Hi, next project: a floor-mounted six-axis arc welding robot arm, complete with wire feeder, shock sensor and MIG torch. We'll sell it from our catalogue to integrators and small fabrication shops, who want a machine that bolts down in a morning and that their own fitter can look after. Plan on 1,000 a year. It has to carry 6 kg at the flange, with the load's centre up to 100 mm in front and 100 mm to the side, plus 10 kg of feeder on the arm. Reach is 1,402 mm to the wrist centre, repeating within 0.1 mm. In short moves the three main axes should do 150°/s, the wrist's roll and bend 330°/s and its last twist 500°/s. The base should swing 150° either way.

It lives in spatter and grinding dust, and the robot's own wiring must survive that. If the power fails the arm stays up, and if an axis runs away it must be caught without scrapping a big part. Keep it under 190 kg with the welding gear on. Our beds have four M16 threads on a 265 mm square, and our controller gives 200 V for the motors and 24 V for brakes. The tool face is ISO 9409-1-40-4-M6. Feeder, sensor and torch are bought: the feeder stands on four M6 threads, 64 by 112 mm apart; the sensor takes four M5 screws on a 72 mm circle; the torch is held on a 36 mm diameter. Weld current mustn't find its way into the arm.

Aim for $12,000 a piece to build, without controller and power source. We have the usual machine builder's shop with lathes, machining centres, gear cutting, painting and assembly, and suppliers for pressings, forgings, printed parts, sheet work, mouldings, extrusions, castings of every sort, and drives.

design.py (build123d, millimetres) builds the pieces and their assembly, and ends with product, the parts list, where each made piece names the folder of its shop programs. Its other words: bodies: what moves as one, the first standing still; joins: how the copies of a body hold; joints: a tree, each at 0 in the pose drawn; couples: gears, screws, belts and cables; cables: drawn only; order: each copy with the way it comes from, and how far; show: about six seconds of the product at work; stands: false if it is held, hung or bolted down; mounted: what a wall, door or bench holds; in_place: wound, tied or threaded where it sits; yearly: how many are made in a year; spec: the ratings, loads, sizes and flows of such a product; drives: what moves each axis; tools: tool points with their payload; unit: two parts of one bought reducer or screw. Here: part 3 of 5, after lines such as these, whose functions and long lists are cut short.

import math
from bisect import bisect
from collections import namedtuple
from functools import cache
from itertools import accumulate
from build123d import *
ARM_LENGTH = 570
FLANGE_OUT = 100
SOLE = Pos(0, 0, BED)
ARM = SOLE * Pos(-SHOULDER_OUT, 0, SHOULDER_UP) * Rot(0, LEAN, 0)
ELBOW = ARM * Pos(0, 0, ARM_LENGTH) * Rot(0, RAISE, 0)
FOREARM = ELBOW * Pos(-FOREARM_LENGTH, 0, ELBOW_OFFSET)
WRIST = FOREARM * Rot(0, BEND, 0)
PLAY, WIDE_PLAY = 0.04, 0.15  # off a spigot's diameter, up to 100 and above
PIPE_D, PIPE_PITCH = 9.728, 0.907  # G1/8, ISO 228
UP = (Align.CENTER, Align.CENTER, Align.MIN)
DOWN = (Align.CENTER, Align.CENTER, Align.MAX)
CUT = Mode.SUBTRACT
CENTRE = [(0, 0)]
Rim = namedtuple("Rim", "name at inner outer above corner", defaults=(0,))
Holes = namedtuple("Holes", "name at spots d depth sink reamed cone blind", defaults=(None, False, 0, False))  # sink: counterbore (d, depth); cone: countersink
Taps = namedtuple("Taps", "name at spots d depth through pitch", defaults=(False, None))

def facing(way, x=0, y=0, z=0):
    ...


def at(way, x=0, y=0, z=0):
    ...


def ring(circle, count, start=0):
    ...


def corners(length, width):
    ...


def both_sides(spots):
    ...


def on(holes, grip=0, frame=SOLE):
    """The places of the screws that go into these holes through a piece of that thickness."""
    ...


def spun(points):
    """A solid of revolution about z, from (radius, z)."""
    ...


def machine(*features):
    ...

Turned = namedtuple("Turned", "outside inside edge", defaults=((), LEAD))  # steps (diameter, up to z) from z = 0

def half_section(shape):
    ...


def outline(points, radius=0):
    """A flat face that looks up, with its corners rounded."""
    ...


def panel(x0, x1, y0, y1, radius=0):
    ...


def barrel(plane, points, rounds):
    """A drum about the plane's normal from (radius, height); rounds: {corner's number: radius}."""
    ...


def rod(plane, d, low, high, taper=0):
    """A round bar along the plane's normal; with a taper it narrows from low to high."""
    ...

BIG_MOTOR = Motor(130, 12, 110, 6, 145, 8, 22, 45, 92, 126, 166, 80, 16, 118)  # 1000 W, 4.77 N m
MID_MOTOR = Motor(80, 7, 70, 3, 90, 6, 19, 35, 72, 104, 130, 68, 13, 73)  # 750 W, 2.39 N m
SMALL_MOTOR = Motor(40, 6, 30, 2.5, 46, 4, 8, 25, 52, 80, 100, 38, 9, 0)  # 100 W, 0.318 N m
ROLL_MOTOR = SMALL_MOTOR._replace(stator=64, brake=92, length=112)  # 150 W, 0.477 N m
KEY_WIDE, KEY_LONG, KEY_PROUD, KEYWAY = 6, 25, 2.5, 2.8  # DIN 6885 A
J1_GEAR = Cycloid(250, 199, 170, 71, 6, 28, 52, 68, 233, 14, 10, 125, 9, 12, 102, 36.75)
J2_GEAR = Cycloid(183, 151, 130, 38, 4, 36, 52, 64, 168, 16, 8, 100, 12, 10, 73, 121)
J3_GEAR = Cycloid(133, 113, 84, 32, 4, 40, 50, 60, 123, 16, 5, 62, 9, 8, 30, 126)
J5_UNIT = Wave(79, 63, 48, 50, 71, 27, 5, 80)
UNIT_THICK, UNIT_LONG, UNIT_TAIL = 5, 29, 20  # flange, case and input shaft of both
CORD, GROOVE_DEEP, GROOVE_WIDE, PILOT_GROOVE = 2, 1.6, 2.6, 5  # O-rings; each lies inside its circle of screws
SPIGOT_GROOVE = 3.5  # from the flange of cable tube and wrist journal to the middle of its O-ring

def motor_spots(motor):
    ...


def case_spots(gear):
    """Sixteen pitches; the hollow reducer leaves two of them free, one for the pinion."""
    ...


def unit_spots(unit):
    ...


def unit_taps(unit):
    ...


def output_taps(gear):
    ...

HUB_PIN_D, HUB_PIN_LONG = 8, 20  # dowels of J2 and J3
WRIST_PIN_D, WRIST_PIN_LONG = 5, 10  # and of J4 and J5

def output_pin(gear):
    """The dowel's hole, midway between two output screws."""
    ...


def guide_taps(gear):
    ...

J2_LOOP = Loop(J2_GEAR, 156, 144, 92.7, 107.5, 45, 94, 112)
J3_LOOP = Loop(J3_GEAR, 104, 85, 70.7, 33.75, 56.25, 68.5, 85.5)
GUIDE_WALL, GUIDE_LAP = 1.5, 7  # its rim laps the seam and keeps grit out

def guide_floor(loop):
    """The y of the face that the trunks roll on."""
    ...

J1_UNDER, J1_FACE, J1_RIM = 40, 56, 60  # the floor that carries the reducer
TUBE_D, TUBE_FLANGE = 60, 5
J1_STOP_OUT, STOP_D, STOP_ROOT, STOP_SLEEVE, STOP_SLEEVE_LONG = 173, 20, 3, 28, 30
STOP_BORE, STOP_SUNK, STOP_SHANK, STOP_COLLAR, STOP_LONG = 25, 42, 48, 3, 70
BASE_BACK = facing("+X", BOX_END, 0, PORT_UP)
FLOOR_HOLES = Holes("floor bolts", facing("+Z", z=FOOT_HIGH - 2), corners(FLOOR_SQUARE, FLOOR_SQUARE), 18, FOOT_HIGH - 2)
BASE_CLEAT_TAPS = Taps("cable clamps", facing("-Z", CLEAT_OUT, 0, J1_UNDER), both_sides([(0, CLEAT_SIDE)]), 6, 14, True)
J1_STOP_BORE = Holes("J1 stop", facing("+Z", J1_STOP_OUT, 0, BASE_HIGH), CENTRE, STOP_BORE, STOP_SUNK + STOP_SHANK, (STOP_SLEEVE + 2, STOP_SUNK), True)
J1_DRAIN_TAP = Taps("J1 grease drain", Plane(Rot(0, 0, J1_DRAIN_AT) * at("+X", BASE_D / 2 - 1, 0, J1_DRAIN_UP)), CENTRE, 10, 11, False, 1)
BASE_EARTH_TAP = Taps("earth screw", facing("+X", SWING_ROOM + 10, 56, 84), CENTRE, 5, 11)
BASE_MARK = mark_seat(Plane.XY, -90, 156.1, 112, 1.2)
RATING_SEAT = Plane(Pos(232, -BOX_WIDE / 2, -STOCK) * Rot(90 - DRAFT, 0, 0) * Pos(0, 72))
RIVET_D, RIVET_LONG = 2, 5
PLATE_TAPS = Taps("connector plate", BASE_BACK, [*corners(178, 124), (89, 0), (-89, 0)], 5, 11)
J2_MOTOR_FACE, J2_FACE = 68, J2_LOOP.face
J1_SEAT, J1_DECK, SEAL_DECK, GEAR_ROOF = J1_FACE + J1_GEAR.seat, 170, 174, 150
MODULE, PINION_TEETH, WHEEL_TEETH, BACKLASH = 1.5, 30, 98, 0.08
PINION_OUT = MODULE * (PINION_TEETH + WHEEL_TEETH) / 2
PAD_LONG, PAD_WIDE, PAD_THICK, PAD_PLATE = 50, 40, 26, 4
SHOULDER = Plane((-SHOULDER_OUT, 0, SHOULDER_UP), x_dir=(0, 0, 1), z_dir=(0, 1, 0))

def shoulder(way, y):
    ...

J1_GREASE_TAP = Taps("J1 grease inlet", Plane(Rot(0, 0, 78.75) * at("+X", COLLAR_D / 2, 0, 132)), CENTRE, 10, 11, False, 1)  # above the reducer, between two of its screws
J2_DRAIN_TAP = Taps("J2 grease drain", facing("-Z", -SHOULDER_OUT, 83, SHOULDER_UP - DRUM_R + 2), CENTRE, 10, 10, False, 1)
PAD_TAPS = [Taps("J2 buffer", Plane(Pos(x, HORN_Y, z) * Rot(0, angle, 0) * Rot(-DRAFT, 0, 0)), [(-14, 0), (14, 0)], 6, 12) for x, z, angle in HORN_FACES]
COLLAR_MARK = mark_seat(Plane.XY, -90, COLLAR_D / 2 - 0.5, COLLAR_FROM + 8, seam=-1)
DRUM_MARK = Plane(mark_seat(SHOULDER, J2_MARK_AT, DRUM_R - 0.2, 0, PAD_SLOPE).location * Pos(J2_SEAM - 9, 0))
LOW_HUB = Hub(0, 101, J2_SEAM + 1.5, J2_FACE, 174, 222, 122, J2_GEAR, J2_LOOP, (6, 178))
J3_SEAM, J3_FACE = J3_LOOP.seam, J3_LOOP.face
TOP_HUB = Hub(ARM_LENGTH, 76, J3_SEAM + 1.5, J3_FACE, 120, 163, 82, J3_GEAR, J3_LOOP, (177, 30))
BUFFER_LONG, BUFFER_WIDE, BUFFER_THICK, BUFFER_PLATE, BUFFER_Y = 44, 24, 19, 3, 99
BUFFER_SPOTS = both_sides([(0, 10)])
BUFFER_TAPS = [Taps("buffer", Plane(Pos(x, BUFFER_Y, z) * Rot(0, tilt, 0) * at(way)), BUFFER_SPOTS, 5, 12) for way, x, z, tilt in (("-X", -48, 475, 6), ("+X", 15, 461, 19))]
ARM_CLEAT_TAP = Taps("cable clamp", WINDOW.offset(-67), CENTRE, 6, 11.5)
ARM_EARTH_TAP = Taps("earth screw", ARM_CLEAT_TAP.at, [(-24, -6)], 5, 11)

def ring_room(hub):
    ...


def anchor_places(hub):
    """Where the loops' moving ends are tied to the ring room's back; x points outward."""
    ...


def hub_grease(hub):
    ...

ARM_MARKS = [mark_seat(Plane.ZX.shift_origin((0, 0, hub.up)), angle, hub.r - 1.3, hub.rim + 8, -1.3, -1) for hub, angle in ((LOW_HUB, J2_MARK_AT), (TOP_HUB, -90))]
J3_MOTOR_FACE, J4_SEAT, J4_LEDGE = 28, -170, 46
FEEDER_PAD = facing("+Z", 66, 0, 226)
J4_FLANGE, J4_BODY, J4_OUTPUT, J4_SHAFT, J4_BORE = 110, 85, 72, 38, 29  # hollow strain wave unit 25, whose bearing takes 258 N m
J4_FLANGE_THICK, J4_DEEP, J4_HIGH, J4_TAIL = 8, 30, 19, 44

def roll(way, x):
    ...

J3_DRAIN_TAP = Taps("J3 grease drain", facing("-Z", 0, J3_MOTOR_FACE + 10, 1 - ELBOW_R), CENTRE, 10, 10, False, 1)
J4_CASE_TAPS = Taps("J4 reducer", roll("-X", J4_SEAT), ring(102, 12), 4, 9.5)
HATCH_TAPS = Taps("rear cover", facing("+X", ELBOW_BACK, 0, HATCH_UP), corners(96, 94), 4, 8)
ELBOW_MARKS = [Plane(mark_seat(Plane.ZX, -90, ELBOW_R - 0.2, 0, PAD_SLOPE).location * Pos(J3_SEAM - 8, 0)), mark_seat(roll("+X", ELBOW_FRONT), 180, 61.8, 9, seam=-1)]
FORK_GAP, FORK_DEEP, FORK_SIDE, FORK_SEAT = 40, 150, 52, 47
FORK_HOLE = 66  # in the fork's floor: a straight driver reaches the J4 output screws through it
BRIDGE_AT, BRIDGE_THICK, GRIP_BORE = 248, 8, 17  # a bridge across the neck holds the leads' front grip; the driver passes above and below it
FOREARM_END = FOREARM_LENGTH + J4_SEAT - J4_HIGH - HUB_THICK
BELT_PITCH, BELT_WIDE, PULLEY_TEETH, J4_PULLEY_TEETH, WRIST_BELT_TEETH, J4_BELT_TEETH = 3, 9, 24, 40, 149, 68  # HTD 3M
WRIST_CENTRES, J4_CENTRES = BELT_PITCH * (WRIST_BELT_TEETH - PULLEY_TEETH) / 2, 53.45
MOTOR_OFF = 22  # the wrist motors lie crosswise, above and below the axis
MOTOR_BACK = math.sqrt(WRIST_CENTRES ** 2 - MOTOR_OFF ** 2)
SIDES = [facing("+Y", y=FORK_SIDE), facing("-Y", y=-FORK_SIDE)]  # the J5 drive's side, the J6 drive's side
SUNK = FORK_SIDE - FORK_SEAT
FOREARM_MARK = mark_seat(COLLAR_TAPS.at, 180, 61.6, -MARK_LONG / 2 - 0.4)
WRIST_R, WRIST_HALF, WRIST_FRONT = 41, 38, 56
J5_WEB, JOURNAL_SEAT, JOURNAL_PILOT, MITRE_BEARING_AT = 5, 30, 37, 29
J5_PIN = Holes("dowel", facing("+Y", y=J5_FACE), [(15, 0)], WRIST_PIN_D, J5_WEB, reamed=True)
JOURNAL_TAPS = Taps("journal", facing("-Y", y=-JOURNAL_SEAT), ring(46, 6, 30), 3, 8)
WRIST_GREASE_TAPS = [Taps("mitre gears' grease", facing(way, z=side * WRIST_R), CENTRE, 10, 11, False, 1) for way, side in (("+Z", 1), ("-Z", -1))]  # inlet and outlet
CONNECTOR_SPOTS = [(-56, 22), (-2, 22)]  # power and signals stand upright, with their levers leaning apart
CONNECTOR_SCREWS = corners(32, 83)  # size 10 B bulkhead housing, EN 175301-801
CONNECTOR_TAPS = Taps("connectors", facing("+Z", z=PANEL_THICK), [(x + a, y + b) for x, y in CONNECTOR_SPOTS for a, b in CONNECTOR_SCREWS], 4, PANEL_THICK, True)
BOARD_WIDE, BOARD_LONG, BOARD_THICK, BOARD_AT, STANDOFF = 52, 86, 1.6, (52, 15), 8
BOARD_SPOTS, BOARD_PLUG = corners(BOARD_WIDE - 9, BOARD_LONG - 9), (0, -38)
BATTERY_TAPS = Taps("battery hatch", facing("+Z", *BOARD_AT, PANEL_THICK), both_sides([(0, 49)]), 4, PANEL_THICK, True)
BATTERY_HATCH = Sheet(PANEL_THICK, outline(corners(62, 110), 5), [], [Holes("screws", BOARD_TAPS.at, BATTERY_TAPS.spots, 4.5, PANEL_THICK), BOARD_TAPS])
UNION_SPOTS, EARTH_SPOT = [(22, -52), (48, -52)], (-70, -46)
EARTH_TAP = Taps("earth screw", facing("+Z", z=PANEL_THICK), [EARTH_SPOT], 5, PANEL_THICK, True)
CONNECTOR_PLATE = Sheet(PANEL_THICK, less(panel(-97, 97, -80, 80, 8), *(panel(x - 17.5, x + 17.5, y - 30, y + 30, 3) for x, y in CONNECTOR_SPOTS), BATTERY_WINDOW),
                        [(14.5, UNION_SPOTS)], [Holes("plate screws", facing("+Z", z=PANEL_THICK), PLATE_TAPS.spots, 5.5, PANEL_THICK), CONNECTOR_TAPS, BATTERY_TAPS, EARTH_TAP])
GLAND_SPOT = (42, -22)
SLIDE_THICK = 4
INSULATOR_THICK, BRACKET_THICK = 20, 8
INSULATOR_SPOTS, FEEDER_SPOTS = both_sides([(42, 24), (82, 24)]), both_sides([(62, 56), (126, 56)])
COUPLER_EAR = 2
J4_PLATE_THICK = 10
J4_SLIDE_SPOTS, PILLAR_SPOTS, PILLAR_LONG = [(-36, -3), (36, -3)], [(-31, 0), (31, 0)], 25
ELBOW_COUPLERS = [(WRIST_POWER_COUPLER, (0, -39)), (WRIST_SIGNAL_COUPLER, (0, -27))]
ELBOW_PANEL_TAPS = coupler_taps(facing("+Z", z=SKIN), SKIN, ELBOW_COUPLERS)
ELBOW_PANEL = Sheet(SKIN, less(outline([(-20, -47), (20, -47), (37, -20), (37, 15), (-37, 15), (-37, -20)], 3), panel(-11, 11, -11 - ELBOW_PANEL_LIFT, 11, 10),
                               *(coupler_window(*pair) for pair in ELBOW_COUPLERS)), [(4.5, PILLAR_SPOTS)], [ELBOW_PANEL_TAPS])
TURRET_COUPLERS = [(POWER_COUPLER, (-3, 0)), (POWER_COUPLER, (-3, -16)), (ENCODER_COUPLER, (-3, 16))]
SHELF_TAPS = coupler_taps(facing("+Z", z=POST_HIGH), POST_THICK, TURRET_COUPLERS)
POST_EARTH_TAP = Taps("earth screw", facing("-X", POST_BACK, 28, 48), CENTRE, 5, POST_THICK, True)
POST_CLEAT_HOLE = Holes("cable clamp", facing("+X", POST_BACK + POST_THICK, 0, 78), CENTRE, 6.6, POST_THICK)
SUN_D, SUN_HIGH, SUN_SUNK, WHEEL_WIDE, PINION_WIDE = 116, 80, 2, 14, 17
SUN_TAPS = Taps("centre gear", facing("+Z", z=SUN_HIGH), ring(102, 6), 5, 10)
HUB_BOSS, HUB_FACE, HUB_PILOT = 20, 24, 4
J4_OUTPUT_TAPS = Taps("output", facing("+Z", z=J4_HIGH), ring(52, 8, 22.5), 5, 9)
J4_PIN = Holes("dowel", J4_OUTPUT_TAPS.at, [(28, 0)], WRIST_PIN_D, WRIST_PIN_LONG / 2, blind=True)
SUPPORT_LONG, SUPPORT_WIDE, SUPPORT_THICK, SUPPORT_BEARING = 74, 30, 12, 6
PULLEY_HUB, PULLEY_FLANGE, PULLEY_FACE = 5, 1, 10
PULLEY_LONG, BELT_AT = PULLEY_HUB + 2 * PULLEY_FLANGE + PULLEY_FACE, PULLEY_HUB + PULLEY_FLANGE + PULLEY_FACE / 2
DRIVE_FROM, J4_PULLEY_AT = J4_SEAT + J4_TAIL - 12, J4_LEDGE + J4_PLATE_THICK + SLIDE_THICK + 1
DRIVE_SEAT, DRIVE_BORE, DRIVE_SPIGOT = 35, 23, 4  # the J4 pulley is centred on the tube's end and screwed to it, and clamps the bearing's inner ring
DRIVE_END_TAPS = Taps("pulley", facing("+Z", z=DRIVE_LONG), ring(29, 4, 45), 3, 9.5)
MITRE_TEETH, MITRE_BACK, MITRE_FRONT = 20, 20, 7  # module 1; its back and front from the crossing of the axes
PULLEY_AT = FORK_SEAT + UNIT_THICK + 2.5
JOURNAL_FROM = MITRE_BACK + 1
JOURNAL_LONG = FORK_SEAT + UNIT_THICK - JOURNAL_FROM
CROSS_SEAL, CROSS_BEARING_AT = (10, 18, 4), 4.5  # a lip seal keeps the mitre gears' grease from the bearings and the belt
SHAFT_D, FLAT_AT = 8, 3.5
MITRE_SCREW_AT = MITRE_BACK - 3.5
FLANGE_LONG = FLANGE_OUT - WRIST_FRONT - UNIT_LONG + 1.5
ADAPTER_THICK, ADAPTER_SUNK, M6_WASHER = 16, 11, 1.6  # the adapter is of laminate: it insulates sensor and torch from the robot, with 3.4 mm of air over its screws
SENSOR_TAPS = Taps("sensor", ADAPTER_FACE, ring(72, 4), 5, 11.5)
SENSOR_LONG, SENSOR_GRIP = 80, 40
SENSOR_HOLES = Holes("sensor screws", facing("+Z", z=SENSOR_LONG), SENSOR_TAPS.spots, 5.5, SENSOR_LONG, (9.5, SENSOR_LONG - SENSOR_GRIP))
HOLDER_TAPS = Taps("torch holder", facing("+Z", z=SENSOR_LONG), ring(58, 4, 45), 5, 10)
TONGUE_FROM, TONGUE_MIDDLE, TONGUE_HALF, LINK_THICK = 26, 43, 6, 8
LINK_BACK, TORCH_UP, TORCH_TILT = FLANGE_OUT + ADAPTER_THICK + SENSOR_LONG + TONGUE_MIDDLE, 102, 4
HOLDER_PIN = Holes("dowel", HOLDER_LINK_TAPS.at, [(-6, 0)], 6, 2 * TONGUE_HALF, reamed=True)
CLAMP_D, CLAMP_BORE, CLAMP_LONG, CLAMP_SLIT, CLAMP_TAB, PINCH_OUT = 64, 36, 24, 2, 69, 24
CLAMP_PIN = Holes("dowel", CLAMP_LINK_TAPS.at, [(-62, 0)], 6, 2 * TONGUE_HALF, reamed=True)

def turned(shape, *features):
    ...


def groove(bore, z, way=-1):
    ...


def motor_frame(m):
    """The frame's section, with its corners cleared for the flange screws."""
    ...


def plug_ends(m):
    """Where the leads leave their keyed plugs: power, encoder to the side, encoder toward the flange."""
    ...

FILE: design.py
@cache
def motor_stator(m):
    power = plug_ends(m)[0]
    with BuildPart() as stator:
        with BuildSketch():
            Rectangle(m.frame, m.frame)
            Circle(m.circle / 2 + min(m.bolt, 6), mode=Mode.INTERSECT)
            with Locations(*motor_spots(m)):
                Circle(m.bolt * 0.56, mode=CUT)
        extrude(amount=-m.flange)
        extrude(Pos(0, 0, -m.stator) * motor_frame(m), m.stator - m.flange, dir=(0, 0, 1))
        add(turned(Turned([(m.pilot - PLAY, m.pilot_high + 1)])).moved(Pos(0, 0, -1)))
        with Locations((m.frame / 2 + m.socket / 2 - 3, power.Y, power.Z)):
            Box(m.socket + 4, m.socket + 2, m.socket + 2)
        add(rod(Plane.XY, 0.5 * m.frame + 1, -m.stator, -m.flange), mode=CUT)
        Hole(m.shaft * 0.65 + 0.1)
        if m.o_ring:
            add(groove(m.o_ring, 0), mode=CUT)
    return stator.part


@cache
def motor_rotor(m):
    with BuildPart() as rotor:
        add(Pos(0, 0, 8 - m.length) * turned(Turned([(m.shaft * 0.6, m.length - m.stator - 6), (0.5 * m.frame, m.length - m.flange - 9),
                                                      (m.shaft * 1.3, m.length - 6 + m.pilot_high), (m.shaft, m.length - 8 + m.shaft_long)])))
        if m.o_ring:
            with BuildSketch(Plane(key_place(m))):
                SlotOverall(KEY_LONG, KEY_WIDE)
            extrude(amount=KEY_WIDE, mode=CUT)
            machine(shaft_tap(m))
        else:
            extrude(Plane.XY.offset(m.pilot_high + 3) * panel(FLAT_AT, 6, -5, 5), m.shaft_long, mode=CUT)
    return rotor.part


def key_place(m):
    return at("+X", m.shaft / 2 + KEY_PROUD - KEY_WIDE, 0, m.shaft_long - KEY_LONG / 2 - 2) * Rot(0, 0, 90)


def shaft_tap(m):
    return Taps("end screw", facing("+Z", z=m.shaft_long), CENTRE, 6, 17)


@cache
def motor_brake(m):
    with BuildPart() as brake:
        with BuildSketch(Plane.XY.offset(-m.brake)):
            Circle(0.6 * m.frame if m.o_ring else m.cap / 2)
            add(panel(m.frame / 2 - 1, m.frame, -m.frame, m.frame), mode=CUT)
            with Locations(*ring(m.circle + 12 * bool(m.o_ring), 4, 45)):  # ways to the flange screws
                Circle(0.9 * m.bolt + 6 * bool(m.o_ring), mode=CUT)
        extrude(amount=m.brake - m.stator)
        Hole(m.shaft * 0.3 + 0.1, m.brake)
        with Locations((0, 0, -m.brake)):
            with PolarLocations(0.52 * m.frame if m.o_ring else 15, 3, 90, 270):  # sunk tie screws
                Cylinder(m.bolt / 2, 4, mode=CUT)
    return brake.part


@cache
def motor_encoder(m):
    with BuildPart() as encoder:
        add(barrel(Plane.XY, [(0, -m.length), (m.cap / 2, -m.length), (m.cap / 2, -m.brake), (0, -m.brake)], {1: m.cap / 16}))
        half = m.socket * (1.15 if m.o_ring else 0.6)
        extrude(Plane.XY.offset(1 - m.length) * panel(0, m.frame / 2 + (4 if m is BIG_MOTOR else m.socket - 1), -half, half, 2), m.length - m.brake - 4)
        extrude(Plane.XY.offset(-m.brake - 14) * panel(0, m.frame / 2 + m.socket - 1, -half, half, 2), 11)
        add(rod(Plane.XY, m.shaft * 0.6 + 0.2, 7 - m.length, 0), mode=CUT)
    return encoder.part


# ---------------------------------------------------------------- bought: reducers
def cycloid_case(g):
    """The output face lies on z = 0 and looks down."""
    shape = Turned([(g.body, g.flange_from - g.case_from), (g.flange, g.seat - g.case_from), (g.body - WIDE_PLAY, g.length - g.case_from)], [(g.output + 0.2, g.length - g.case_from)], 0.8)
    with BuildPart() as case:
        add(Pos(0, 0, g.case_from) * turned(shape))
        machine(Rim("O-ring's groove", facing("+Z", z=g.seat + PILOT_GROOVE - GROOVE_WIDE / 2), g.body - 2 * GROOVE_DEEP, g.flange, GROOVE_WIDE))
        machine(Holes("case screws", facing("+Z", z=g.seat), case_spots(g), g.bolt * 1.1, g.seat - g.flange_from))
        if g is not J1_GEAR:
            machine(guide_taps(g)._replace(through=True))
    return case.part


def cycloid_output(g):
    bore = [(g.bore, g.length - 14), (SUN_D - 19.8, g.length)] if g is J1_GEAR else [(20.2, 32), (g.bore, g.length)]
    with BuildPart() as carrier:
        add(turned(Turned([(g.output - (WIDE_PLAY if g.output > 100 else PLAY), g.length)], bore), output_taps(g)))
        add(groove(g.o_ring, 0, 1), mode=CUT)
        machine(Holes("grease ways", facing("-Z"), ring(85, 3, 60), 8, g.length - 14) if g is J1_GEAR else output_pin(g))
    return carrier.part


def make_j1_reducer_input():
    with BuildPart() as sleeve:
        low = J1_GEAR.length - 13.8
        add(Pos(0, 0, low) * turned(Turned([(SUN_D - 20, 14.5), (SUN_D - PLAY, SUN_HIGH - low)], [(J1_GEAR.bore, SUN_HIGH - low)])))
        machine(SUN_TAPS._replace(through=True, depth=11.5))
    return sleeve.part


def input_gear(g, m, reach):
    """In the motor's coordinates: a keyed sleeve on the shaft, and the stem with the sun pinion."""
    low = m.pilot_high + 2
    with BuildPart() as gear:
        add(Pos(0, 0, low) * turned(Turned([(g.bore - 2, m.shaft_long + 6 - low), (16, reach - low - 12), (20, reach - low)], [(m.shaft, m.shaft_long + 1 - low), (6.6, reach - low)])))
        extrude(panel(0, m.shaft / 2 + KEYWAY, -KEY_WIDE / 2, KEY_WIDE / 2), m.shaft_long, mode=CUT)
    return gear.part


def make_j4_reducer_case():
    """Its flange seats on z = 0, and the output looks up."""
    with BuildPart() as case:
        steps = [(J4_BODY - PLAY, J4_DEEP), (J4_FLANGE, J4_DEEP + J4_FLANGE_THICK), (J4_BODY, J4_DEEP + J4_HIGH - HUB_PILOT - 0.5)]
        add(Pos(0, 0, -J4_DEEP) * turned(Turned(steps, [(J4_SHAFT + 0.2, J4_DEEP + 2), (J4_OUTPUT + 0.2, steps[-1][1])])))
        machine(Holes("case screws", facing("-Z"), J4_CASE_TAPS.spots, 4.5, J4_FLANGE_THICK))
    return case.part


def make_j4_reducer_output():
    with BuildPart() as output:
        add(Pos(0, 0, 2.2) * turned(Turned([(J4_OUTPUT - PLAY, J4_HIGH - 2.2)], [(J4_SHAFT + 0.2, J4_HIGH - 2.2)])))
        machine(J4_OUTPUT_TAPS, J4_PIN)
    return output.part


def make_j4_reducer_input():
    with BuildPart() as shaft:
        add(Pos(0, 0, -J4_TAIL) * turned(Turned([(J4_SHAFT - PLAY, J4_TAIL + J4_HIGH)], [(J4_BORE, J4_TAIL + J4_HIGH)])))
    return shaft.part


def wrist_unit_case(u):
    """The flange's input side lies on z = 0, and the output looks up."""
    with BuildPart() as case:
        add(Pos(0, 0, -2) * turned(Turned([(u.pilot - PLAY, 2), (u.flange, 2 + UNIT_THICK), (u.body - PLAY, UNIT_LONG)], [(SHAFT_D + 0.2, 6), (u.output + 0.2, UNIT_LONG)])))
        machine(Holes("case screws", facing("-Z"), unit_spots(u), 3.4, UNIT_THICK))
    return case.part


def wrist_unit_output(u):
    with BuildPart() as flexspline:
        add(Pos(0, 0, 4.2) * turned(Turned([(36, 11), (u.output - PLAY, UNIT_LONG - 4.2)], [(34.2, 12), (0, UNIT_LONG - 4.2)], 0.3)))
        machine(unit_taps(u))
        if u is J5_UNIT:
            machine(Holes("dowel", unit_taps(u).at, J5_PIN.spots, WRIST_PIN_D, WRIST_PIN_LONG / 2, blind=True))
    return flexspline.part


def wrist_unit_input():
    with BuildPart() as generator:
        add(Pos(0, 0, -UNIT_TAIL) * turned(Turned([(SHAFT_D - 0.02, UNIT_TAIL + 4.2), (34, UNIT_TAIL + 11)])))
        extrude(Plane.XY.offset(-2.5) * panel(FLAT_AT, 6, -5, 5), -UNIT_TAIL, mode=CUT)
    return generator.part


# ---------------------------------------------------------------- bought: belts, pulleys and mitre gears
def pitch_radius(teeth):
    return teeth * BELT_PITCH / (2 * math.pi)


PULLEY_TAP = Taps("set screw", facing("+X", SHAFT_D / 2 + 4.5, 0, PULLEY_HUB / 2), CENTRE, 3, 5, True)
J4_PULLEY_HOLES = Holes("screws", facing("+Z", z=PULLEY_LONG - PULLEY_FLANGE), DRIVE_END_TAPS.spots, 3.4, PULLEY_LONG)


def toothed_rim(teeth, flanges):
    """Only a motor's pulley has an outer flange, so a belt slides onto the driven one from the side."""
    tip = pitch_radius(teeth) - 0.38
    with BuildPart() as rim:
        with BuildSketch(Plane.XY.offset(PULLEY_HUB + PULLEY_FLANGE)):
            Circle(tip)
            with PolarLocations(tip - 0.3, teeth):
                Circle(1, mode=CUT)
        extrude(amount=PULLEY_FACE)
        add([rod(Plane.XY, 2 * tip + 4, z, z + PULLEY_FLANGE) for z in (PULLEY_HUB, PULLEY_LONG - PULLEY_FLANGE)[:flanges]])
    return rim.part


def pulley(flanges):
    with BuildPart() as wheel:
        add([toothed_rim(PULLEY_TEETH, flanges), rod(Plane.XY, SHAFT_D + 9, 0, PULLEY_HUB)])
        Hole(SHAFT_D / 2)
        machine(PULLEY_TAP)
    return wheel.part


def make_j4_pulley():
    low = -SLIDE_THICK - 1
    with BuildPart() as wheel:
        add(Pos(0, 0, low) * turned(Turned([(DRIVE_SEAT + 3.6, 1), (DRIVE_SEAT + 6, PULLEY_HUB - low)], [(DRIVE_SEAT, DRIVE_SPIGOT), (DRIVE_BORE, PULLEY_HUB - low)], 0.3)))
        add(toothed_rim(J4_PULLEY_TEETH, 1))
        Hole(DRIVE_BORE / 2)
        machine(J4_PULLEY_HOLES)
    return wheel.part


def belt(first, second, centres):
    """Round a pulley at the origin and one on +x. The teeth are drawn on the free runs."""
    r1, r2 = pitch_radius(first), pitch_radius(second)
    slant = 90 - math.degrees(math.asin((r1 - r2) / centres))
    with BuildPart() as loop:
        with BuildSketch():
            for out, mode in ((0.8, Mode.ADD), (-0.38, CUT)):
                with BuildLine():
                    near, far = CenterArc((0, 0), r1 + out, slant, 360 - 2 * slant), CenterArc((centres, 0), r2 + out, -slant, 2 * slant)
                    Line(near @ 1, far @ 0)
                    run = Line(far @ 1, near @ 0)
                make_face(mode=mode)
            spots = [run @ (s / run.length) for s in range(2 * BELT_PITCH, int(run.length) - 5, BELT_PITCH)]
            with Locations(*both_sides([(p.X, p.Y) for p in spots])):
                RegularPolygon(1.05, 6)
        extrude(amount=BELT_WIDE / 2, both=True)
    return loop.part


MITRE_TAP = Taps("set screw", facing("+X", 8, 0, MITRE_SCREW_AT), CENTRE, 3, 4.5, True)


def make_mitre_gear():
    """The axes cross at the origin; a tooth lies on +x."""
    pitch_r, lean = MITRE_TEETH / 2, math.sqrt(0.5)
    flank = [(-1.6, 0.95), (-0.7, 0.88), (0, 0.72), (0.5, 0.53), (1, 0.28)]  # height over the pitch cone, half the thickness
    heel = [Vector(pitch_r + h * lean, side * w, pitch_r - h * lean) for side in (-1, 1) for h, w in flank[::-side]]
    with BuildPart() as gear:
        add(spun([(SHAFT_D / 2, MITRE_FRONT + 0.9), (6.3, MITRE_FRONT + 0.9), (6.45, 7.75), (9.08, 10.92), (8, 12), (8, MITRE_BACK), (SHAFT_D / 2, MITRE_BACK)]))
        with PolarLocations(0, MITRE_TEETH):
            add(Solid.make_loft([Wire.make_polygon([p * f for p in heel]) for f in (0.72, 0.995)], ruled=True))
        machine(MITRE_TAP)
    return gear.part


# ---------------------------------------------------------------- bought: standard parts
CAP_HEADS = {3: (5.5, 2.5), 4: (7, 3), 5: (8.5, 4), 6: (10, 5), 8: (13, 6), 10: (16, 8), 12: (18, 10), 16: (24, 14)}  # head, key


def hexagon(across, low, high):
    return Solid.extrude(Pos(0, 0, low) * outline(ring(across / math.cos(math.pi / 6), 6)), (0, 0, high - low))


@cache
def screw(name):
    """A cap screw (ISO4762, low head DIN7984), button screw (ISO7380), countersunk screw (ISO10642) or set screw (ISO4026), by its name."""
    norm, size = name.split(" M")
    d, length = map(int, size.split("x"))
    r, tip, (head, key) = d / 2, min(0.12 * d, 0.6), CAP_HEADS[d]
    side, key = {"ISO4762": ([(head / 2, 0), (head / 2, 0.9 * d), (0.45 * head, d), (0, d)], key),
                 "ISO7380": ([(0.95 * d, 0), (0.95 * d, 0.08 * d), (0.86 * d, 0.22 * d), (0.4 * d, 0.55 * d), (0, 0.55 * d)], 0.5 * d + 0.5),
                 "DIN7984": ([(head / 2, 0), (head / 2, r), (0.45 * head, r + 1), (0, r + 1)], 0.75 * d),
                 "ISO10642": ([(1.12 * d, 0), (0, 0)], r + 1), "ISO4026": ([(0, 0)], r)}[norm]
    with BuildPart() as part:
        add(spun([(0, -length), (r - tip, -length), (r, tip - length), (r, -0.62 * d if norm == "ISO10642" else 0), *side]))
        add(hexagon(key, side[-1][1] - (0.55 if norm in ("ISO4762", "ISO4026") else 0.35) * d, side[-1][1]), mode=CUT)
    return part.part


def washer(bore, outside, thick):
    with BuildPart() as part:
        Cylinder(outside / 2, thick, align=UP)
        Hole(bore / 2)
    return part.part


BEARINGS = {"6816": (80, 100, 10), "6806": (30, 42, 7), "6807": (35, 47, 7), "6802": (15, 24, 5), "688": (8, 16, 5)}


def inner_ring(name):
    bore, outside, wide = BEARINGS[name]
    return washer(bore, bore + 0.32 * (outside - bore), wide)


def outer_ring(name):
    bore, outside, wide = BEARINGS[name]
    return washer(bore + 0.32 * (outside - bore) + 0.3, outside, wide)


def lip_seal(bore, outside, wide):
    r, h = bore / 2, (outside - bore) / 2
    with BuildPart() as seal:
        add(spun([(r + a * h, b * wide) for a, b in ((0.2, 0), (1, 0), (1, 1), (0.75, 1), (0.75, 0.3), (0.3, 0.3), (0.3, 0.95), (0.18, 0.95), (-0.02, 0.72), (0.16, 0.3))]))
    return seal.part


def o_ring(bore):
    with BuildPart() as seal:
        Torus((bore + CORD) / 2, CORD / 2)
    return seal.part


PARALLEL_KEY_B = 6  # width
PARALLEL_KEY_H = 6  # height
PARALLEL_KEY_L = 25  # length over the round ends
PARALLEL_KEY_CHAMFER = 0.3  # chamfer of the long edges


def make_parallel_key_key():
    with BuildPart() as key:
        with BuildSketch():
            SlotOverall(PARALLEL_KEY_L, PARALLEL_KEY_B)
        extrude(amount=PARALLEL_KEY_H)
        chamfer(key.faces().sort_by(Axis.Z)[0].edges() + key.faces().sort_by(Axis.Z)[-1].edges(), PARALLEL_KEY_CHAMFER)
    return key.part


def make_grease_plug():
    with BuildPart() as plug:
        Cylinder(5, 8, align=DOWN)
        chamfer(plug.edges().filter_by(GeomType.CIRCLE), 0.6)
        add(hexagon(5, -4, 0), mode=CUT)
    return plug.part


def make_lifting_eye():
    with BuildPart() as eye:
        add(spun([(0, -20.5), (5, -20.5), (6, -19.5), (6, 0), (15, 0), (15, 4.5), (3.4, 10), (0, 10)]))
        with Locations(at("+Y", z=28)):
            Torus(22, 5.5)
    return eye.part


HEXAGON_STANDOFF_MALE_M = 3  # both threads, major diameter
HEXAGON_STANDOFF_MALE_PITCH = 0.5  # thread pitch
HEXAGON_STANDOFF_MALE_L = 8  # length of the hexagon, the height that it gives
HEXAGON_STANDOFF_MALE_STUD = 6  # stud length
HEXAGON_STANDOFF_MALE_AF = 5.5  # width across flats
HEXAGON_STANDOFF_MALE_DEPTH = 6  # female thread depth


def make_hexagon_standoff_male_standoff():
    up, down = (Align.CENTER, Align.CENTER, Align.MIN), (Align.CENTER, Align.CENTER, Align.MAX)
    with BuildPart() as standoff:
        Cylinder(0.59 * HEXAGON_STANDOFF_MALE_AF, HEXAGON_STANDOFF_MALE_L, align=up)
        chamfer(standoff.edges().filter_by(GeomType.CIRCLE), 0.08 * HEXAGON_STANDOFF_MALE_AF)  # turned ends, which cut the hexagon's corners
        with BuildSketch():
            RegularPolygon(HEXAGON_STANDOFF_MALE_AF / 2, 6, major_radius=False, rotation=30)
        extrude(amount=HEXAGON_STANDOFF_MALE_L, mode=Mode.INTERSECT)
        with Locations((0, 0, HEXAGON_STANDOFF_MALE_L)):
            Cylinder(HEXAGON_STANDOFF_MALE_M / 2, HEXAGON_STANDOFF_MALE_DEPTH, align=down, mode=Mode.SUBTRACT)  # female thread, at its major diameter
        Cylinder(HEXAGON_STANDOFF_MALE_M / 2 - 0.65 * HEXAGON_STANDOFF_MALE_PITCH, 1.5 * HEXAGON_STANDOFF_MALE_PITCH, align=down)  # undercut
        with Locations((0, 0, -1.5 * HEXAGON_STANDOFF_MALE_PITCH)):
            Cylinder(HEXAGON_STANDOFF_MALE_M / 2, HEXAGON_STANDOFF_MALE_STUD - 1.5 * HEXAGON_STANDOFF_MALE_PITCH, align=down)  # stud
        chamfer(standoff.edges().group_by(Axis.Z)[0], 0.6 * HEXAGON_STANDOFF_MALE_PITCH)
    return standoff.part


def make_pillar():
    with BuildPart() as pillar:
        add([hexagon(7, 0, PILLAR_LONG), rod(Plane.XY, 4, -8, 0)])
        add(rod(Plane.XY, 4, PILLAR_LONG - 12, PILLAR_LONG), mode=CUT)
    return pillar.part


def make_stop_buffer():
    return turned(Turned([(STOP_SLEEVE, STOP_SLEEVE_LONG)], [(STOP_D - 0.4, STOP_SLEEVE_LONG)]))


PAD_HOLES = Holes("screws", facing("+Z", z=PAD_THICK), PAD_TAPS[0].spots, 6.6, PAD_THICK, (11, PAD_THICK - PAD_PLATE))


def shoulder_buffer(low, high):
    with BuildPart() as layer:
        extrude(Plane.XY.offset(low) * panel(-PAD_LONG / 2, PAD_LONG / 2, -PAD_WIDE / 2, PAD_WIDE / 2, 4), high - low)
        machine(PAD_HOLES)
    return layer.part


def make_fork_plug():
    return turned(Turned([(FORK_HOLE + 6, 1.5), (FORK_HOLE + 1.2, 9)], [(0, 3), (FORK_HOLE - 7, 9)]))


def elbow_buffer(low, high):
    with BuildPart() as layer:
        extrude(Plane.XY.offset(low) * outline(corners(BUFFER_WIDE, BUFFER_LONG), 4), high - low)
        machine(Holes("screws", facing("+Z", z=BUFFER_THICK), BUFFER_SPOTS, 5.5, BUFFER_THICK, (10, BUFFER_THICK - BUFFER_PLATE)))
    return layer.part


def make_rivet():
    with BuildPart() as rivet:
        add(barrel(Plane.XY, [(0, -RIVET_LONG), (RIVET_D / 2, -RIVET_LONG), (RIVET_D / 2, 0), (1.8, 0), (1.8, 1.3), (0, 1.3)], {1: 0.3, 4: 1.2}))
    return rivet.part


def make_gas_fitting():
    with BuildPart() as fitting:
        add([rod(Plane.XY, PIPE_D, -8, 0), rod(Plane.XY, 4.5, -20, -8), rod(Plane.XY, 5.3, -16, -20, 5), hexagon(17, 0, 7), rod(Plane.XY, 15, 7, 17)])
        chamfer(fitting.edges().group_by(Axis.Z)[-1], 1)
        add([rod(Plane.XY, 9, 9, 17), rod(Plane.XY, 3, -20, 9)], mode=CUT)
    return fitting.part


def make_gas_union():
    """A bulkhead union, with its shoulder outside on z = 0."""
    with BuildPart() as union:
        add([hexagon(17, 0, 5), rod(Plane.XY, 14, -16, 0), rod(Plane.XY, 12, 5, 15)])
        Hole(3)
    return union.part


def nut(d, across, thick):
    with BuildPart() as part:
        add(hexagon(across, 0, thick))
        Hole(d / 2)
    return part.part


LUG_THICK, LUG_END = 0.8, (18, 0, 3)


def make_earth_lug():
    with BuildPart() as lug:
        with BuildSketch():
            Circle(5)
            add(panel(0, 10, -2, 2))
            Circle(5.3 / 2, mode=CUT)
        extrude(amount=LUG_THICK)
        add(rod(facing("-X", *LUG_END), 5.6, 0, 10))
    return lug.part


CLEAT_HIGH, CLEAT_AXIS, CLEAT_LANE = 30, 13.5, 10  # twin clamp with cover plate, DIN 3015-3 group 1


def twin_clamp(d):
    with BuildPart() as cleat:
        with BuildSketch(Plane.XZ):
            add(panel(-18, 18, 0, CLEAT_HIGH, 2))
            with Locations((-CLEAT_LANE, CLEAT_AXIS), (CLEAT_LANE, CLEAT_AXIS)):
                Circle(d / 2, mode=CUT)
            with Locations((-15, CLEAT_AXIS), (15, CLEAT_AXIS)):
                Rectangle(10, 0.8, mode=CUT)
        extrude(amount=15, both=True)
        Hole(6.6 / 2)
    return cleat.part


# The wrist motors' four leads are of torsion cable, good for 360 degrees a metre. They run free from a grip behind the liner to one in the forearm's bridge,
# with their slack wound in the neck: J4's half turn is spread over 0.58 m
LEAD_D, LEAD_OFF, GRIP_LONG, SLACK_R, SLACK_TURNS = 4, 4.5, 6, 22, 2
BUSH_BORE, BUSH_LIP = 14, 3


def make_cable_grip():
    with BuildPart() as grip:
        r = GRIP_BORE / 2 + 0.2
        ribs = [spot for z in range(2, GRIP_LONG, 4) for spot in ((r + 0.3, z), (r, z + 1), (r, z + 4))]
        add(spun([(0, -2), (r + 3, -2), (r + 3, 0), (r, 0), (r, 2), *ribs, (0, GRIP_LONG)]))
        with PolarLocations(LEAD_OFF, 4):
            Hole(LEAD_D / 2)
    return grip.part


def make_liner_bush():
    """Its round lip keeps the leads off the hub's edge."""
    inner, outer = BUSH_BORE / 2, GRIP_BORE / 2
    with BuildPart() as bush:
        add(barrel(Plane.XY, [(inner, -BUSH_LIP), (outer + 2, -BUSH_LIP), (outer + 2, 0), (outer, 0), (outer, 8), (inner, 8)], {0: 2.5, 5: 1}))
    return bush.part


def make_gland():
    with BuildPart() as gland:
        add([spun([(0, -8), (6, -8), (6, 5.5), (8.4, 5.5), (8.4, 16), (6, 22), (0, 22)]), hexagon(15, 0, 3.5)])
        Hole(3.2)
    return gland.part


def bulkhead_connector(pins):
    """Power comes in on pins and the signals on sockets, so the cabinet's two plugs can't be swapped."""
    with BuildPart() as housing:
        extrude(panel(-21.5, 21.5, -46.5, 46.5, 4), 5)
        extrude(panel(-21, 21, -36, 36, 5), 28)
        extrude(panel(-16.5, 16.5, -29, 29, 3), -18)
        extrude(Plane.XY.offset(18) * panel(-17.5, 17.5, -32.5, 32.5, 3), 10, mode=CUT)
        add(rod(facing("+Y", z=17), 7, -39, 39))  # the lever's pins
        with Locations((0, 0, 18)):
            with GridLocations(5, 7.5, 6, 7):
                Cylinder(1.2, 12, mode=Mode.ADD if pins else CUT)
        with Locations(*CONNECTOR_SCREWS):
            Hole(4.5 / 2)
    return housing.part


def make_connector_lever():
    with BuildPart() as lever:
        with BuildSketch(Plane.XZ):
            SlotCenterPoint((-6, 34), (0, 17), 12)
            with Locations((0, 17)):
                Circle(3.5, mode=CUT)
        extrude(amount=37.8, both=True)
        extrude(Plane.XZ * panel(-30, 30, 0, 46), 36.2, both=True, mode=CUT)
    return lever.part


def harness_coupler(c):
    """Keyed plug and socket, mated; the ears of one lie on the panel at z = 0."""
    poles = [((k - (count - 1) / 2) * c.pitch, (row - (len(c.rows) - 1) / 2) * c.pitch) for row, count in enumerate(c.rows) for k in range(count)]
    with BuildPart() as coupler:
        extrude(Plane.XY.offset(-c.under) * outline(corners(c.long, c.wide), 1), c.under + c.over / 2)
        extrude(outline(corners(c.long - 1, c.wide - 1), 1), c.over)
        with BuildSketch():
            RectangleRounded(c.screws + 6, c.wide + 2, 1)
            with GridLocations(c.screws, 1, 2, 1):
                Circle(3.2 / 2, mode=CUT)
        extrude(amount=COUPLER_EAR)
        with BuildSketch(Plane.XY.offset(-c.under), Plane.XY.offset(c.over - 3)):  # where the cores go in
            with Locations(*poles):
                Rectangle(0.7 * c.pitch, 0.7 * c.pitch)
        extrude(amount=3, mode=CUT)
    return coupler.part


# ---------------------------------------------------------------- bought: shock sensor and torch
BUTTON_TAP = Taps("button", Plane(Rot(0, 0, 178) * at("+X", 50, 0, 6.5)), CENTRE, 8, 6, True, 0.75)


def make_sensor_body():
    with BuildPart() as body:
        add(Pos(0, 0, -2.5) * turned(Turned([(25 - PLAY, 2.5), (100, 15.5), (84, 53.5)])))
        machine(SENSOR_HOLES, BUTTON_TAP)
    return body.part


def make_sensor_bellows():
    folds = [(r, 13 + 9.5 * k + z) for k in range(4) for r, z in ((50, 0), (57 - k / 2, 3), (57 - k / 2, 5.5), (50, 8.5))]
    with BuildPart() as bellows:
        add(barrel(Plane.XY, [*folds, (50, 51), (42, 51), (42, 13)], {k: 1.2 for k in range(16) if k % 4 in (1, 2)}))
    return bellows.part


def make_sensor_ring():
    return turned(Turned([(102, 18)], [(60, 18)], 1.5), Holes("screw heads", facing("-Z"), SENSOR_TAPS.spots, SENSOR_HOLES.sink[0], 18))


def make_sensor_cap():
    with BuildPart() as cap:
        add(Pos(0, 0, 51) * turned(Turned([(60, 18), (86, SENSOR_LONG - 51), (20 - PLAY, SENSOR_LONG - 48.5)], edge=1)))
        machine(HOLDER_TAPS._replace(through=True), SENSOR_HOLES)
    return cap.part


def make_sensor_button():
    with BuildPart() as button:
        Cylinder(6.4, 14, align=UP)
        Cylinder(4, 5, align=DOWN)
        fillet(button.edges().group_by(Axis.Z)[-1], 3)
    return button.part


HANDLE_LONG, NECK_D, NECK_FROM, NECK_CORNER, NECK_BEND, NECK_RADIUS = 150, 17, 40, 171, 46, 45
NOZZLE = Pos(0, 0, NECK_CORNER) * Rot(0, -NECK_BEND, 0) * Pos(0, 0, 26)
NECK_THREAD = 16


def make_torch_handle():
    """The clamp's middle is z = 0; the neck is toward +z."""
    with BuildPart() as handle:
        steps = [(42, 114), (48, 120), (45, 124), (50, 138), (CLAMP_BORE, 162)]
        add(Pos(0, 0, -HANDLE_LONG) * turned(Turned(steps, [(6, HANDLE_LONG), (NECK_THREAD, 162)], 1)))
        with Locations((0, 0, -19)):
            with PolarLocations(26, 16):
                Cylinder(2.2, 14, mode=CUT)
    return handle.part


def make_torch_neck():
    with BuildPart() as neck:
        with BuildLine(Plane.XZ) as path:
            FilletPolyline((0, NECK_FROM), (0, NECK_CORNER), (NOZZLE.position.X, NOZZLE.position.Z), radius=NECK_RADIUS)
        with BuildSketch(Plane.XY.offset(NECK_FROM)):
            Circle(NECK_D / 2)
            Circle(3, mode=CUT)
        sweep(path=path.line)
        add(Pos(0, 0, 2) * turned(Turned([(NECK_THREAD, 10), (31, 32), (25, NECK_FROM - 2)], [(6, NECK_FROM - 2)], 1)))
    return neck.part


def make_gas_diffuser():
    with BuildPart() as diffuser:
        revolve(half_section(Turned([(26, 13), (18, 20), (11, 34)], [(6, 34)], 1)), Axis.Z)
        add(rod(facing("+Y", z=24), 2.5, -8, 8), mode=CUT)
    return diffuser.part


def make_gas_nozzle():
    with BuildPart() as nozzle:
        add(spun([(9, 13), (12.5, 13), (12.5, 19), (11.5, 20), (11.5, 40), (7.5, 57), (6.5, 57), (9, 40)]))
    return nozzle.part


def make_contact_tip():
    with BuildPart() as tip:
        add(spun([(0.6, 28), (3, 28), (3, 34), (4.5, 34), (4.5, 52), (2.5, 61), (0.6, 61)]))
    return tip.part


# ---------------------------------------------------------------- bought: wire feeder, standing on z = 0 over the feeder pad
FEEDER_FRONT, FEEDER_BACK, FEEDER_NEAR, FEEDER_FAR, FEEDER_HIGH, FEEDER_BEVEL = -42, 217, -50, 91, 198, 16
WIRE_Y, WIRE_UP, BLOCK_FACE = -72, 83, -90
ROLL_SPOTS = [(39, 69), (99, 69)]
FEEDER_FOOT_TAPS = Taps("feet", facing("-Z"), FEEDER_SPOTS, 6, 12)
PLUG_FROM, PLUG_LONG, PLUG_THREAD = -96, 216, 24
COOLANT_TAPS = Taps("coolant couplings", facing("-X", FEEDER_FRONT), [(34, -160), (-30, -143), (70, -150)], PIPE_D, 10, False, PIPE_PITCH)
SOCKET_TAP = Taps("torch socket", facing("-X", -20, WIRE_Y, WIRE_UP), CENTRE, 12, 14)
HOOD_THICK, DRIVE_THICK, ARMS_THICK = 5, 35, 36
HOOD_TAPS = Taps("hood", facing("+Y", y=FEEDER_FAR - HOOD_THICK), [(x, -z) for x in (-22, 197) for z in (25, 160)], 4, 8)
DRIVE_TAPS = Taps("drive plate", facing("-Y", y=FEEDER_NEAR), [(-3, 33), (107, 33)], 5, 9)
PIVOT_TAPS = Taps("pressure arms", DRIVE_TAPS.at, [(22, 106), (74, 106)], 8, 12)
KNOB_TAPS = Taps("pressure knobs", facing("+Z", 0, WIRE_Y, 112), [(-12, 0), (111, 0)], 6, 12)


def feeder_section(inset):
    near, far, top = FEEDER_NEAR, FEEDER_FAR - inset, FEEDER_HIGH - inset
    return Plane.YZ.offset(FEEDER_FRONT) * outline([(near, 0), (far, 0), (far, top - FEEDER_BEVEL), (far - FEEDER_BEVEL, top), (near, top)])


def make_feeder_case():
    with BuildPart() as case:
        extrude(feeder_section(HOOD_THICK), FEEDER_BACK - FEEDER_FRONT)
        extrude(panel(-20, 136, -66, FEEDER_NEAR), 17)
        with Locations(facing("-X", FEEDER_FRONT, -2, 50)):  # louvres over the motor
            with GridLocations(1, 13, 1, 5):
                Box(62, 6, 12)
        with Locations(facing("-X", FEEDER_FRONT, 70, 36)):  # control socket
            Cylinder(13, 12, align=UP)
        with Locations(Plane.XZ.offset(-FEEDER_NEAR)):  # the side panel's screws
            with Locations((-22, 172), (168, 182), (208, 164), (208, 100), (206, 34), (-32, 34)):
                Cylinder(4, 2, align=UP)
        add([rod(facing("+X", FEEDER_BACK, 10, 60), 12, 0, 20), rod(facing("+X", FEEDER_BACK, 50, 130), 9, 0, 22)])  # weld current stud and gas inlet
        machine(FEEDER_FOOT_TAPS, COOLANT_TAPS, HOOD_TAPS, DRIVE_TAPS, PIVOT_TAPS)
    return case.part


def make_feeder_hood():
    with BuildPart() as hood:
        extrude(feeder_section(0), FEEDER_BACK - FEEDER_FRONT)
        extrude(feeder_section(HOOD_THICK), FEEDER_BACK - FEEDER_FRONT, mode=CUT)
        machine(Holes("screws", HOOD_TAPS.at.offset(HOOD_THICK), HOOD_TAPS.spots, 4.5, HOOD_THICK))
    return hood.part


def make_feeder_drive():
    """The drive plate with the two driven rolls' knobs and the wire inlet."""
    with BuildPart() as drive:
        extrude(Plane.XZ.offset(-FEEDER_NEAR) * panel(-20, 124, 17, 92, 4), FEEDER_NEAR - BLOCK_FACE)
        extrude(Plane.XZ.offset(-BLOCK_FACE) * panel(-14, 118, 22, 93, 3), -5, mode=CUT)
        extrude(Plane.XZ.offset(-BLOCK_FACE) * panel(28, 84, 30, 46, 2), -5)
        for x, z in ROLL_SPOTS:
            with BuildSketch(facing("-Y", x, BLOCK_FACE + 5, z)):
                Circle(14)
                with PolarLocations(15, 10):
                    Circle(2.5, mode=CUT)
            extrude(amount=14)
        add([rod(facing("+X", 124, WIRE_Y, WIRE_UP), 12, 0, 12), rod(facing("+X", 124, WIRE_Y, WIRE_UP), 5, 12, 78)])
        machine(SOCKET_TAP, Holes("screws", DRIVE_TAPS.at.offset(DRIVE_THICK), DRIVE_TAPS.spots, 5.5, DRIVE_THICK, (9.5, 6)))
    return drive.part


def make_feeder_pressure_arms():
    with BuildPart() as arms:
        with BuildSketch(DRIVE_TAPS.at):
            add(outline([(-20, 92), (120, 92), (120, 112), (98, 112), (86, 122), (58, 118), (52, 102), (46, 102), (38, 118), (12, 122), (0, 112), (-20, 112)], 2))
        extrude(amount=ARMS_THICK)
        with Locations(DRIVE_TAPS.at.offset(ARMS_THICK)):
            with Locations((-11, 101), (110, 101)):
                Cylinder(7, 4, align=UP)
        machine(KNOB_TAPS, Holes("pivots", PIVOT_TAPS.at.offset(ARMS_THICK), PIVOT_TAPS.spots, 8.2, ARMS_THICK))
    return arms.part


def make_feeder_knob():
    with BuildPart() as knob:
        revolve(half_section(Turned([(12, 6), (22, 24), (26, 60)], edge=1.5)), Axis.Z)
        with Locations((0, 0, 46)):
            with PolarLocations(14, 10):
                Cylinder(2.2, 32, mode=CUT)
        Cylinder(3, 10, align=DOWN)
    return knob.part


def make_feeder_socket():
    with BuildPart() as socket:
        Box(34, 40, 24, align=UP)
        revolve(half_section(Turned([(28, 46), (33, -20 - PLUG_FROM), (PLUG_THREAD, -8 - PLUG_FROM)], edge=1)), Axis.Z)
        Cylinder(6, 12, align=DOWN)
    return socket.part


def make_coolant_coupling():
    with BuildPart() as coupling:
        add(Pos(0, 0, -8) * turned(Turned([(PIPE_D, 8), (20, 14), (15, 22), (18, 38)], [(5, 38)], 1)))
    return coupling.part


def make_torch_plug():
    with BuildPart() as plug:
        add(barrel(Plane.XY, [(0, 0), (20, 0), (21.5, 30), (19, 32), (22, 36), (22, 150), (19, 185), (20.5, 187), (20.5, 198), (18.5, 200), (18.5, PLUG_LONG), (0, PLUG_LONG)], {1: 2}))
        Cylinder(PLUG_THREAD / 2, 15, align=UP, mode=CUT)
    return plug.part


# ---------------------------------------------------------------- where everything stands
OVER, IN_GROOVE = Rot(180, 0, 0), Pos(0, 0, GROOVE_DEEP / 2)
PORT = SOLE * BASE_BACK.location
CONNECTORS = [PORT * Pos(x, y, CONNECTOR_PLATE.thick) * Rot(0, 0, turn) for (x, y), turn in zip(CONNECTOR_SPOTS, (0, 180))]
UNIONS = [PORT * Pos(x, y) for x, y in UNION_SPOTS]
BATTERY = PORT * BATTERY_TAPS.at.location
BOARD = BATTERY * OVER * Pos(0, 0, STANDOFF)
BOX_SIDE = SOLE * RATING_SEAT.location

J1_REDUCER = SOLE * Pos(0, 0, J1_FACE)
J1_SUN = J1_REDUCER * Rot(0, 0, 180 / WHEEL_TEETH)

J1_WHEEL = J1_SUN * Pos(0, 0, SUN_HIGH - SUN_SUNK)
J1_PINION = Pos(PINION_OUT, 0, J1_WHEEL.position.Z) * Rot(0, 0, 180)
J2_CASE, J2_OUTPUT = SOLE * shoulder("-Y", J2_FACE).location, ARM * at("-Y", y=J2_FACE)
J3_CASE, J3_OUTPUT = ELBOW * at("-Y", y=J3_FACE), ARM * at("-Y", 0, J3_FACE, ARM_LENGTH)
J2_REACH, J3_REACH, END_WASHER = 78, 66, 3
J4_REDUCER = ELBOW * J4_CASE_TAPS.at.location
J4_DRIVE, J4_BACK = (ELBOW * roll("+X", x).location for x in (DRIVE_FROM, J4_LEDGE))
HUB = FOREARM * at("+X", FOREARM_END - HUB_FACE)
PANEL = J4_BACK * Pos(0, 0, J4_PLATE_THICK + PILLAR_LONG)
SUPPORT = PANEL * Pos(0, 0, ELBOW_PANEL.thick)
GRIPS = [FOREARM * at("+X", BRIDGE_AT), SUPPORT * Pos(0, 0, SUPPORT_THICK) * OVER]
FORKS = [FOREARM * side.offset(-SUNK).location for side in SIDES]
J5_CASE, J5_OUTPUT = (frame * at("-Y", y=FORK_SEAT + UNIT_THICK) for frame in (FOREARM, WRIST))
CAP = FORKS[1] * Pos(0, 0, UNIT_THICK) * OVER
JOURNAL_AT = WRIST * at("-Y", y=-JOURNAL_FROM)
CROSS, MITRE = WRIST * at("-Y") * Rot(0, 0, 180 / MITRE_TEETH), WRIST * at("-X")
J6_REDUCER = MITRE * Pos(0, 0, WRIST_FRONT)
NOSE = J6_REDUCER * Pos(0, 0, UNIT_THICK)
FLANGE = MITRE * Pos(0, 0, FLANGE_OUT - FLANGE_LONG)
ADAPTER = MITRE * Pos(0, 0, FLANGE_OUT - 3)
SENSOR = MITRE * Pos(0, 0, FLANGE_OUT + ADAPTER_THICK)
HOLDER = SENSOR * Pos(0, 0, SENSOR_LONG) * Rot(0, 0, -90)
LINK = WRIST * at("-Y", -LINK_BACK, -TONGUE_HALF)
TORCH = WRIST * Pos(-LINK_BACK, 0, TORCH_UP) * Rot(0, TORCH_TILT - 90, 0)
BRACKET = ELBOW * FEEDER_PAD.location
INSULATOR = BRACKET * Pos(0, 0, BRACKET_THICK)
FEEDER = INSULATOR * Pos(0, 0, INSULATOR_THICK)
PLUG = FEEDER * at("-X", PLUG_FROM, WIRE_Y, WIRE_UP)
REAR = ELBOW * HATCH_TAPS.at.location
DECK = SOLE * Pos(0, 0, SEAL_DECK)
EARTHS = [on(taps, -taps.depth, frame)[0] * OVER * Rot(0, 0, turn) for taps, frame, turn in ((EARTH_TAP, PORT, 0), (POST_EARTH_TAP, DECK, -90))]
BONDS = [on(BASE_EARTH_TAP)[0] * Rot(0, 0, 135), on(ARM_EARTH_TAP, 0, ARM)[0] * Rot(0, 0, -90)]
LUGS = [place * Pos(0, 0, 0.6) for place in EARTHS + BONDS]
COUPLERS = [frame * taps.at.location * Pos(spot) for frame, taps, pairs in ((DECK, SHELF_TAPS, TURRET_COUPLERS), (PANEL, ELBOW_PANEL_TAPS, ELBOW_COUPLERS)) for _, spot in pairs]
CLEATS = [*(place * Rot(0, 0, 90) for place in on(BASE_CLEAT_TAPS)), *on(POST_CLEAT_HOLE, 0, DECK), *on(ARM_CLEAT_TAP, 0, ARM)]
GLAND = REAR * Pos(*GLAND_SPOT)
GREASE_PLUGS = [*on(J1_DRAIN_TAP, -0.5), *on(J1_GREASE_TAP, -0.5), *on(J2_DRAIN_TAP), *on(hub_grease(LOW_HUB), 0, ARM), *on(hub_grease(TOP_HUB), 0, ARM), *on(J3_DRAIN_TAP, 0, ELBOW),
                *(on(taps, -0.5, WRIST)[0] for taps in WRIST_GREASE_TAPS)]
DOWELS = [MITRE * Pos(20, 0, FLANGE_OUT - 8), *on(HOLDER_PIN, -8, HOLDER), *on(CLAMP_PIN, -8, TORCH)]
HUB_DOWELS = [on(output_pin(gear), -HUB_PIN_LONG / 2, place)[0] for gear, place in ((J2_GEAR, J2_OUTPUT), (J3_GEAR, J3_OUTPUT))]
WRIST_DOWELS = [*on(J4_PIN, -WRIST_PIN_LONG / 2, J4_REDUCER), *on(J5_PIN, -WRIST_PIN_LONG / 2, WRIST)]
ANCHORS = [ARM * ring_room(hub).at.location * place for hub in (LOW_HUB, TOP_HUB) for place in anchor_places(hub)]
BUFFERS = [ARM * taps.at.location for taps in BUFFER_TAPS]
STOP = on(J1_STOP_BORE, -STOP_SUNK)[0]
PADS = [SOLE * taps.at.location for taps in PAD_TAPS]
J2_GUIDE, J3_GUIDE = (frame * axis.offset(guide_floor(loop) - GUIDE_WALL).location for frame, axis, loop in ((SOLE, SHOULDER, J2_LOOP), (ELBOW, Plane.ZX, J3_LOOP)))
MARKS = [frame * seat.location for frame, *seats in ((SOLE, BASE_MARK, COLLAR_MARK, DRUM_MARK), (ARM, *ARM_MARKS), (ELBOW, *ELBOW_MARKS), (FOREARM, FOREARM_MARK)) for seat in seats]

MOTORS = {
    "J1": (MID_MOTOR, SOLE * at("-Z", PINION_OUT, 0, J1_DECK) * Rot(0, 0, 180)),
    "J2": (BIG_MOTOR, SOLE * shoulder("+Y", J2_MOTOR_FACE).location),
    "J3": (MID_MOTOR, ELBOW * at("+Y", y=J3_MOTOR_FACE) * Rot(0, 0, -90)),
    "J4": (ROLL_MOTOR, J4_BACK * Pos(0, J4_CENTRES, J4_PLATE_THICK) * Rot(0, 0, 180)),
    "J5": (SMALL_MOTOR, FORKS[0] * Pos(MOTOR_BACK, -MOTOR_OFF)),
    "J6": (SMALL_MOTOR, FORKS[1] * Pos(MOTOR_BACK, -MOTOR_OFF)),
}
M1, M2, M3, M4, M5, M6 = (place for _, place in MOTORS.values())
KEYED = [MOTORS[axis] for axis in ("J1", "J2", "J3")]
J4_LIFT, WRIST_LIFT = Pos(0, 0, J4_PULLEY_AT - J4_LEDGE), Pos(0, 0, PULLEY_AT - FORK_SEAT)
BIG_PULLEY = J4_BACK * J4_LIFT
PULLEYS = [M4 * Pos(0, 0, -J4_PLATE_THICK) * J4_LIFT, M5 * WRIST_LIFT, M6 * WRIST_LIFT]
DRIVEN_PULLEYS = [FORKS[0] * WRIST_LIFT, CROSS * Pos(0, 0, PULLEY_AT)]
BELTS = [fork * WRIST_LIFT * Pos(0, 0, BELT_AT) * Rot(0, 0, -math.degrees(math.asin(MOTOR_OFF / WRIST_CENTRES))) for fork in FORKS]
RACES = {  # bearing: size, places
    "Centre gear bearing": ("6816", [SOLE * Pos(0, 0, GEAR_ROOF)]),
    "Drive tube bearing": ("6807", [J4_BACK * Pos(0, 0, J4_PLATE_THICK - 7)]),
    "Wrist bearing": ("6806", [CAP * Pos(0, 0, 2)]),
    "Cross shaft bearing": ("688", [JOURNAL_AT * Pos(0, 0, z) for z in (CROSS_BEARING_AT, JOURNAL_LONG - 5)]),
    "Mitre shaft bearing": ("6802", [MITRE * Pos(0, 0, MITRE_BEARING_AT)]),
}
O_RINGS = {  # what they seal: bore as fitted, place
    "Cable tube O-ring": (TUBE_D - GROOVE_DEEP - CORD, SOLE * Pos(0, 0, J1_UNDER + SPIGOT_GROOVE)),
    "J1 output O-ring": (J1_GEAR.o_ring, J1_REDUCER * IN_GROOVE),
    "J2 output O-ring": (J2_GEAR.o_ring, J2_OUTPUT * IN_GROOVE),
    "J3 output O-ring": (J3_GEAR.o_ring, J3_OUTPUT * IN_GROOVE),
    "J1 case O-ring": (J1_GEAR.body - GROOVE_DEEP - CORD, J1_REDUCER * Pos(0, 0, J1_GEAR.seat + PILOT_GROOVE)),
    "J2 case O-ring": (J2_GEAR.body - GROOVE_DEEP - CORD, J2_CASE * Pos(0, 0, J2_GEAR.seat + PILOT_GROOVE)),
    "J3 case O-ring": (J3_GEAR.body - GROOVE_DEEP - CORD, J3_CASE * Pos(0, 0, J3_GEAR.seat + PILOT_GROOVE)),
    "J1 motor O-ring": (MID_MOTOR.o_ring, M1 * OVER * IN_GROOVE),
    "J2 motor O-ring": (BIG_MOTOR.o_ring, M2 * OVER * IN_GROOVE),
    "J3 motor O-ring": (MID_MOTOR.o_ring, M3 * OVER * IN_GROOVE),
    "Journal O-ring": (JOURNAL_PILOT - GROOVE_DEEP - CORD, WRIST * JOURNAL_TAPS.at.offset(-SPIGOT_GROOVE).location),
}


def flange_screws(axis):
    m, place = MOTORS[axis]
    return [place * Pos(x, y, -m.flange) * OVER for x, y in motor_spots(m)]


SCREWS = {  # what they hold: standard, places. Those of the reducers are class 12.9; all but the covers' and the earths' go in with threadlocker
    "Anchor bolt": ("DIN7984 M16x50", on(FLOOR_HOLES, 4)),
    "Connector plate screw": ("ISO7380 M5x14", on(PLATE_TAPS, CONNECTOR_PLATE.thick)),
    "Connector screw": ("ISO4762 M4x10", on(CONNECTOR_TAPS, 5, PORT)),
    "Earth screw": ("ISO7380 M5x14", [*on(EARTH_TAP, 0, PORT), *on(POST_EARTH_TAP, 0, DECK)]),
    "Bonding screw": ("ISO4762 M5x10", [place * Pos(0, 0, LUG_THICK) for place in LUGS[2:]]),
    "Battery hatch screw": ("ISO7380 M4x12", on(BATTERY_TAPS, BATTERY_HATCH.thick, PORT)),
    "Board screw": ("ISO4762 M3x6", [BOARD * Pos(x, y, BOARD_THICK) for x, y in BOARD_SPOTS]),
    "Cable clamp screw": ("ISO4762 M6x40", [place * Pos(0, 0, CLEAT_HIGH) for place in CLEATS]),
